Plants that run vacuum tools need to turn a pumping line through a right angle between a chamber or turbo pump and its backing pump. They need a rigid 90 degree elbow with an ISO-K63 clamp flange at each end. It must fit in any rotation and replace a tee or angle valve without moving the line, whose own brackets carry its weight.

A fitter holds the elbow in one hand while placing the clamps. Deposits are brushed out through the mouths, so nothing inside may catch powder or trap gas. The elbow is washed in water between uses, and salt traces from handling must not pit it. It meets air, nitrogen and argon.

The maker is a small vacuum-fittings shop. Its lathes have no blade for grooving a flat face, and it has no forge or foundry. It expects to sell 2,000 a year.

Each flange must suit the line's existing hardware:
- 95 mm across, 12 mm thick
- front recess 70.0 to 70.2 mm across, 4.5 mm deep, for the centring ring
- rear groove from 80 to 90 mm diameter, 2 mm deep, for claw clamps
- half-round rim groove at mid-thickness, for a 3 mm retaining wire

| Target | Limit |
|---|---|
| Crossing of the axes to each sealing face | 88 ± 0.5 mm |
| Angle between faces | 90 ± 0.5° |
| Clear space behind each flange, outside an 80 mm circle | 20 mm deep |
| Conductance, air, molecular flow, entrance counted | at least 100 l/s |
| Pressure inside | 10⁻⁸ mbar to 1.5 bar absolute |
| Helium leak rate | under 10⁻⁸ mbar·l/s |
| Temperature, set by the line's seals | 0 to 150 °C |
| Mass | at most 1.2 kg |
| Works cost | at most €90 |

## Design

## What the line fixes and what it leaves open

The flange outline, its grooves and the 88 mm leg belong to the neighbours. I am free to choose the passage between the flanges, how it joins them, and the material.

The loads are small. Under vacuum, 1 bar presses on the outside. For the inside I treat the full 1.5 bar as overpressure, which is on the safe side. The harder demands are a leak-tight joint with no trapped gas, a bore that brushes clean, and enough conductance in a short leg.

## Turning the corner

| Option | Result at the brief's limits | Verdict |
|---|---|---|
| Bent tube with two flanges | smooth bore, two seams, both close to a mouth | chosen |
| Two straight tubes, mitred | 176 mm path gives about 93 l/s, under the limit, before any loss at the corner; a third seam lies deep inside, at a crease that holds powder | loses |
| Milled from solid | a 135.5 × 135.5 × 95 mm block weighs about 13.8 kg, nearly all of it cut away | loses on cost |
| Casting with a 4 mm wall | about 1.4 kg, over the limit, and bought in | loses |

## How wide a tube

I take 63.5 mm tube with a 1.6 mm wall, a stock size with a 60.3 mm bore. The path from face to face is 143 mm: 119.4 mm of arc and 12 mm at each end.

- Long-tube conductance: 12.1 × 6.03³ / 14.34 = 185 l/s.
- Entrance: 11.6 × 28.6 cm² = 331 l/s.
- In series: about 119 l/s, which reads high for so short a tube. Clausing's factor for this length, about 0.32, gives 331 × 0.32 = 106 l/s.

A 57 mm tube with the same wall gives about 79 l/s by the same method and fails. A 70 mm tube would need a 74 mm socket, wider than the 70 mm recess, so the whole recess floor would be thin lip. It would also bend more tightly for its size.

The wall is not set by pressure. A 3 mm wall round the same bore would bring the elbow to about 1.19 kg, with almost nothing left below the limit, and its seams would have to melt through nearly twice the depth.

## The largest bend that fits an 88 mm leg

The flange takes 12 mm of the leg, which leaves 76 mm. I use all of it as the centre-line radius. The curve then begins exactly at the flange's back, and only straight tube enters the socket. The common radius of 1.5 diameters, 95 mm, does not fit the leg at all. A tighter radius would fit, but it stretches the outer wall more.

At 76 mm the radius is 1.2 tube diameters. The outer wall thins to roughly 1.6 × 76 / 107.75 = 1.1 mm.

- Inside pressure: 0.15 MPa × 30.15 / 1.1 = 4 MPa, against a yield of about 170 MPa.
- Outside pressure: as a long tube 1.1 mm thick throughout, it would buckle above 20 bar. It sees 1 bar.

The claws are tightest on the inside of the bend. There, at the 80 mm circle, the tube stays clear for 25 mm behind the flange. Claws set at 45° to the plane of the bend also keep away from those on the other flange.

## A joint that traps no gas

Each flange has a socket 67.5 mm across and 5.7 mm deep in its back. The tube stops against a lip 1.8 mm long, with a 2 mm gap all round it. The depths add up to the flange: 4.5 recess + 1.8 lip + 5.7 socket = 12 mm.

The weld could go outside or inside. An outside weld is easier to reach, but it leaves the socket gap on the vacuum side, where it releases gas slowly and looks like a leak. I weld from inside, all round, without filler. The gap then opens to the air behind, and test helium can reach the seam from there.

The gap must also flush and dry after washing. A close socket, 63.8 mm across, would centre the tube by itself, but its gap would be only 0.15 mm. Between two wet walls, surface tension holds water to a height of about 15 mm² divided by the gap. That is 100 mm in the close socket, so with the flange on edge the whole ring would stay full. At 2 mm it is 7.5 mm: only the lowest part stays wet, and a rinse and an air jet reach the bottom. The fixture centres the tube instead.

The seam lies only 6.3 mm behind the sealing face, within easy reach of a torch through the mouth. Lip and tube wall are of similar thickness, so they melt together evenly. The seam goes through the full 1.6 mm of tube wall, with argon behind it. A shallower seam would leave a slit at its root, and without argon the root would scale; either could start corrosion. A trial weld, cut open, has to show the full depth and a clean root before release. The lip is turned to the tube's 60.3 mm bore and the bead is ground flush, which leaves no step for powder.

## Finishing the flange before the heat

An elbow is awkward to hold and spin in a lathe, so the flanges are finished before welding. The recess is turned to 70.1 mm, which allows 0.1 mm for shrinkage before it reaches the 70.0 mm limit. The sealing face starts outside the recess, 4.5 mm in front of the lip, so it is not part of the weld.

The claw groove leaves 10 mm of steel in front of it. Even if 1.5 bar acted on the whole 95 mm face, the 1.06 kN would shear that section, π × 80 × 10 mm², at 0.4 MPa. The lip is thinner. Pressure over the whole socket circle pulls on it with 540 N, which shears its root, π × 67.5 × 1.8 mm², at 1.4 MPa. The pull acts 2.8 mm inside the root and bends it at 6 × 540 × 2.8 / (π × 67.5 × 1.8²) = 13 MPa. Some 3.2 mm of steel remains between the claw groove and the rim groove.

## Material and making

Aluminium would be lighter, but its sealing faces scratch more easily, and here they are handled at every service. Stainless 304 would suit the gases and cost less. I choose 316L because it better resists pitting from salt traces, and its low carbon protects that resistance at the welds. One steel throughout also means that all three pieces expand together in a bake.

| Piece | Count | Material | Process | What the process asks |
|---|---|---|---|---|
| Bend | 1 | stainless steel 316L | annealed tube formed cold, ends milled back square, polished | one radius; spare length at each end; polishing before the flanges hide the ends |
| Flange | 2 | stainless steel 316L | ring cut from plate, turned from the back, claw groove milled, turned from the front | 1.5 mm of stock a face; face and recess cut in one chucking |

At 1.2 diameters the thin wall tends to wrinkle on the inside of the curve. The tube is therefore pushed through a closed die over a mandrel, so that it is held on both sides.

The flange comes from 15 mm plate. A forged ring would still need every face and groove cut, and its dies would have to be paid for by 4,000 flanges a year. The claw groove is milled because the lathes cannot groove a face. The front is cut last, so the sealing face never lies in jaws. Its fine turning marks run round the seal, with a roughness of Ra 0.8 µm or better, and are kept.

## Bought parts

Only tube and plate are bought. Centring rings, seals, clamps and bolt rings belong to the line.

## From loose pieces to a tested elbow

1. Degrease the bend and both flanges.
2. Push a flange over each tube end, claw groove toward the bend, until the lip meets the tube.
3. Clamp both sealing faces in a right-angle fixture, with a notched plug in each mouth to centre the tube on the lip. Fill the socket gaps with argon from behind and tack through the notches.
4. Draw out the plugs and weld each seam all round from inside, through the full tube wall, with the argon still flowing.
5. Cover the sealing faces, grind the seams flush, and polish off the heat tint.
6. Passivate, helium test, clean, cap and bag.

## Check against the brief

| Target | Verdict |
|---|---|
| Flange interfaces | met as drawn; recess 70.1 mm, to be measured again after welding; round and without bolt holes, so they fit in any rotation |
| Axes to face, 88 ± 0.5 mm | 88 mm as drawn; to be tested after welding |
| Angle, 90 ± 0.5° | 90° as drawn; to be tested after welding |
| Clamp space, 20 mm | met: 25 mm at the tightest place |
| Conductance, 100 l/s | not surely met: about 106 l/s at full bore, but only about 100 l/s if bending narrows the whole bore to 59 mm; before release, a molecular-flow calculation of the curved bore must set how narrow the mandrel may leave it |
| Pressure | strength met by calculation: about 4 MPa in the thinned wall, 13 MPa in bending at the lip; 10⁻⁸ mbar to be tested |
| Helium leak rate | to be tested on every elbow |
| 0 to 150 °C | met: all 316L, with no coating or plastic; at 150 °C it still yields only above 100 MPa, against 13 MPa at the lip |
| Mass, 1.2 kg | met: about 117 cm³ × 7.9 g/cm³ = 0.92 kg |
| Pitting after washing | to be tested, above all in the socket gaps; at (67.5 − 63.5) / 2 = 2 mm wide they can be flushed and dried, but some water stays until that is done |
| Cost, €90 | not costed; served by stock tube, plate blanks and two identical flanges; material, bending tools, machining and welding must be priced before release |

There are four trade-offs. The tight bend needs its own closed die and mandrel, where a longer leg would have allowed ordinary bending. Finishing the flanges first leaves their flatness and the right angle dependent on the fixture and on even welding. 316L costs more than the listed gases alone would justify. And the open socket gaps can hold wash water, so they must be rinsed and dried with care, or salt left there could start corrosion. This last risk stays open: a salt and washing trial has to prove the rinse, and the buyer has yet to be asked whether the plants can rinse and dry the gaps after every wash.

design.py (build123d, millimetres) builds the pieces and their assembly, and ends with product, the parts list, where each made piece names the folder of its shop programs. Its other words: joins: how the copies of a body hold; order: each copy with the way it comes from, and how far; yearly: how many are made in a year; spec: the ratings, loads, sizes and flows of such a product.

FILE: design.py
"""ISO-K63 90 degree vacuum elbow: a polished tube bend with a clamp flange welded on each end."""
from build123d import *


STEEL = "stainless steel 316L"

# Bend: 2.5 inch tube
TUBE_D = 63.5
WALL = 1.6
BORE_D = TUBE_D - 2 * WALL
BEND_R = 76  # the curve begins at the flange's back, so only straight tube sits in the socket
BEND_ANGLE = 90
AXIS_TO_FACE = 88

# Flange: ISO-K63, to ISO 1609
FLANGE_D = 95
FLANGE_T = 12
RIM_CHAMFER = 0.5
RECESS_D = 70.1  # takes an ISO63 centering ring: 70, and 0.1 for the weld's shrinkage
RECESS_DEPTH = 4.5
RECESS_CHAMFER = 0.3
RECESS_FILLET = 0.4
BORE_CHAMFER = 0.2
WIRE_D = 3  # the rim groove takes the retaining wire of an ISO-F63 bolt ring
WIRE_AT = FLANGE_T / 2
WIRE_FILLET = 0.2
CLAW_ID, CLAW_OD, CLAW_DEPTH = 80, 90, 2  # groove in the back for ISO-K claw clamps
CLAW_CHAMFER = 0.2
LIP = 1.8  # stops the tube and melts into the weld
SOCKET_D, SOCKET_CHAMFER = 67.5, 0.5  # leaves 2 mm round the tube's end, open behind, to flush and dry
SEAT = RECESS_DEPTH + LIP  # from the sealing face to the tube's end
SOCKET_DEPTH = FLANGE_T - SEAT
STRAIGHT = AXIS_TO_FACE - BEND_R - SEAT  # at each end of the bend, inside the socket

LEAN = 32.6


def ring_edge(part, d, z):
    """The circular edge of diameter d at height z."""
    circles = part.edges().filter_by(GeomType.CIRCLE)
    return min(circles, key=lambda edge: abs(edge.radius - d / 2) + abs(edge.arc_center.Z - z))


def make_flange():
    """The sealing face lies on z = 0 and looks up."""
    back = Plane.XY.offset(-FLANGE_T)
    with BuildPart() as flange:
        with BuildSketch(back):
            Circle(FLANGE_D / 2)
        extrude(amount=FLANGE_T)
        CounterBoreHole(BORE_D / 2, RECESS_D / 2, RECESS_DEPTH)
        with BuildSketch(back):  # tube socket
            Circle(SOCKET_D / 2)
        extrude(amount=SOCKET_DEPTH, mode=Mode.SUBTRACT)
        with BuildSketch(back):  # claw groove
            Circle(CLAW_OD / 2)
            Circle(CLAW_ID / 2, mode=Mode.SUBTRACT)
        extrude(amount=CLAW_DEPTH, mode=Mode.SUBTRACT)
        with BuildSketch(Plane.XZ), Locations((FLANGE_D / 2, -WIRE_AT)):  # rim groove
            Circle(WIRE_D / 2)
        revolve(axis=Axis.Z, mode=Mode.SUBTRACT)
        chamfer([ring_edge(flange, FLANGE_D, z) for z in (0, -FLANGE_T)], RIM_CHAMFER)
        chamfer([ring_edge(flange, d, -FLANGE_T) for d in (CLAW_ID, CLAW_OD)], CLAW_CHAMFER)
        chamfer(ring_edge(flange, SOCKET_D, -FLANGE_T), SOCKET_CHAMFER)
        chamfer(ring_edge(flange, RECESS_D, 0), RECESS_CHAMFER)
        chamfer(ring_edge(flange, BORE_D, -RECESS_DEPTH), BORE_CHAMFER)
        fillet(ring_edge(flange, RECESS_D, -RECESS_DEPTH), RECESS_FILLET)
        fillet([ring_edge(flange, FLANGE_D, side * WIRE_D / 2 - WIRE_AT) for side in (1, -1)], WIRE_FILLET)
    return flange.part


def make_bend():
    """The tube runs about the z axis, from +x to +y."""
    with BuildPart() as bend:
        with BuildLine() as centre_line:
            lead = Line((BEND_R, -STRAIGHT), (BEND_R, 0))
            arc = CenterArc((0, 0), BEND_R, 0, BEND_ANGLE)
            Line(arc @ 1, arc @ 1 + (arc % 1) * STRAIGHT)
        with BuildSketch(Plane(lead @ 0, x_dir=(1, 0, 0), z_dir=lead % 0)):
            Circle(TUBE_D / 2)
            Circle(BORE_D / 2, mode=Mode.SUBTRACT)
        sweep(path=centre_line.line)
    return bend.part


LYING = Pos(Z=TUBE_D / 2) * Rot(X=-LEAN) * Pos(Y=-BEND_R) * Rot(Z=BEND_ANGLE / 2)
LEFT = LYING * Pos(BEND_R - AXIS_TO_FACE, BEND_R) * Rot(Y=-90)
RIGHT = LYING * Pos(BEND_R, BEND_R - AXIS_TO_FACE) * Rot(X=90)
LEFT_OUT, RIGHT_OUT = Plane(LEFT).z_dir, Plane(RIGHT).z_dir

if __name__ == "__main__":
    bend, flange = make_bend(), make_flange()
    assembly = Compound(children=[
        LYING * bend,  # Bend-1
        LEFT * flange,  # Flange-1
        RIGHT * flange,  # Flange-2
    ])

product = {
    "name": "ISO-K63 90 degree vacuum elbow",
    "yearly": 2000,
    "pieces": {
        "Bend": {"folder": "bend", "material": STEEL, "finish": "polished stainless steel"},
        "Flange": {"folder": "flange", "material": STEEL, "finish": "stainless steel"},
    },
    # TIG, all round from the vacuum side only, without filler, through the full tube wall with argon behind;
    # then ground flush and polished with the bore
    "joins": [["Flange-1", "Bend-1", "weld"], ["Flange-2", "Bend-1", "weld"]],
    "order": [
        {"put": ["Bend-1"]},
        {"put": ["Flange-1"], "from": LEFT_OUT, "travel": 20},
        {"put": ["Flange-2"], "from": RIGHT_OUT, "travel": 20},
    ],
    "spec": {
        "mates": [
            ["Flange-1", "ISO-K63 flange", LEFT.position, LEFT_OUT],
            ["Flange-2", "ISO-K63 flange", RIGHT.position, RIGHT_OUT],
        ],
        "vacuum": ["Bend-1", "Flange-1", "Flange-2"],
        "wetted": ["Bend-1", "Flange-1", "Flange-2"],
        "meets": ["air", "N2", "Ar"],
        "mbar": 1e-8,
        "bar": 1.5,  # absolute; loads and flows take all of it as overpressure
        "bake_c": 150,  # the limit of the FKM seals, which are sold separately
        "range_c": [0, 150],
        "grams": 925,
        "loads": [{"in": "Bend-1", "bar": 1.5}],
        "flows": [{"of": "nitrogen", "bar": 1.5, "bore": 59,
                   "in": LEFT.position - LEFT_OUT * SEAT, "out": RIGHT.position - RIGHT_OUT * SEAT}],
    },
}
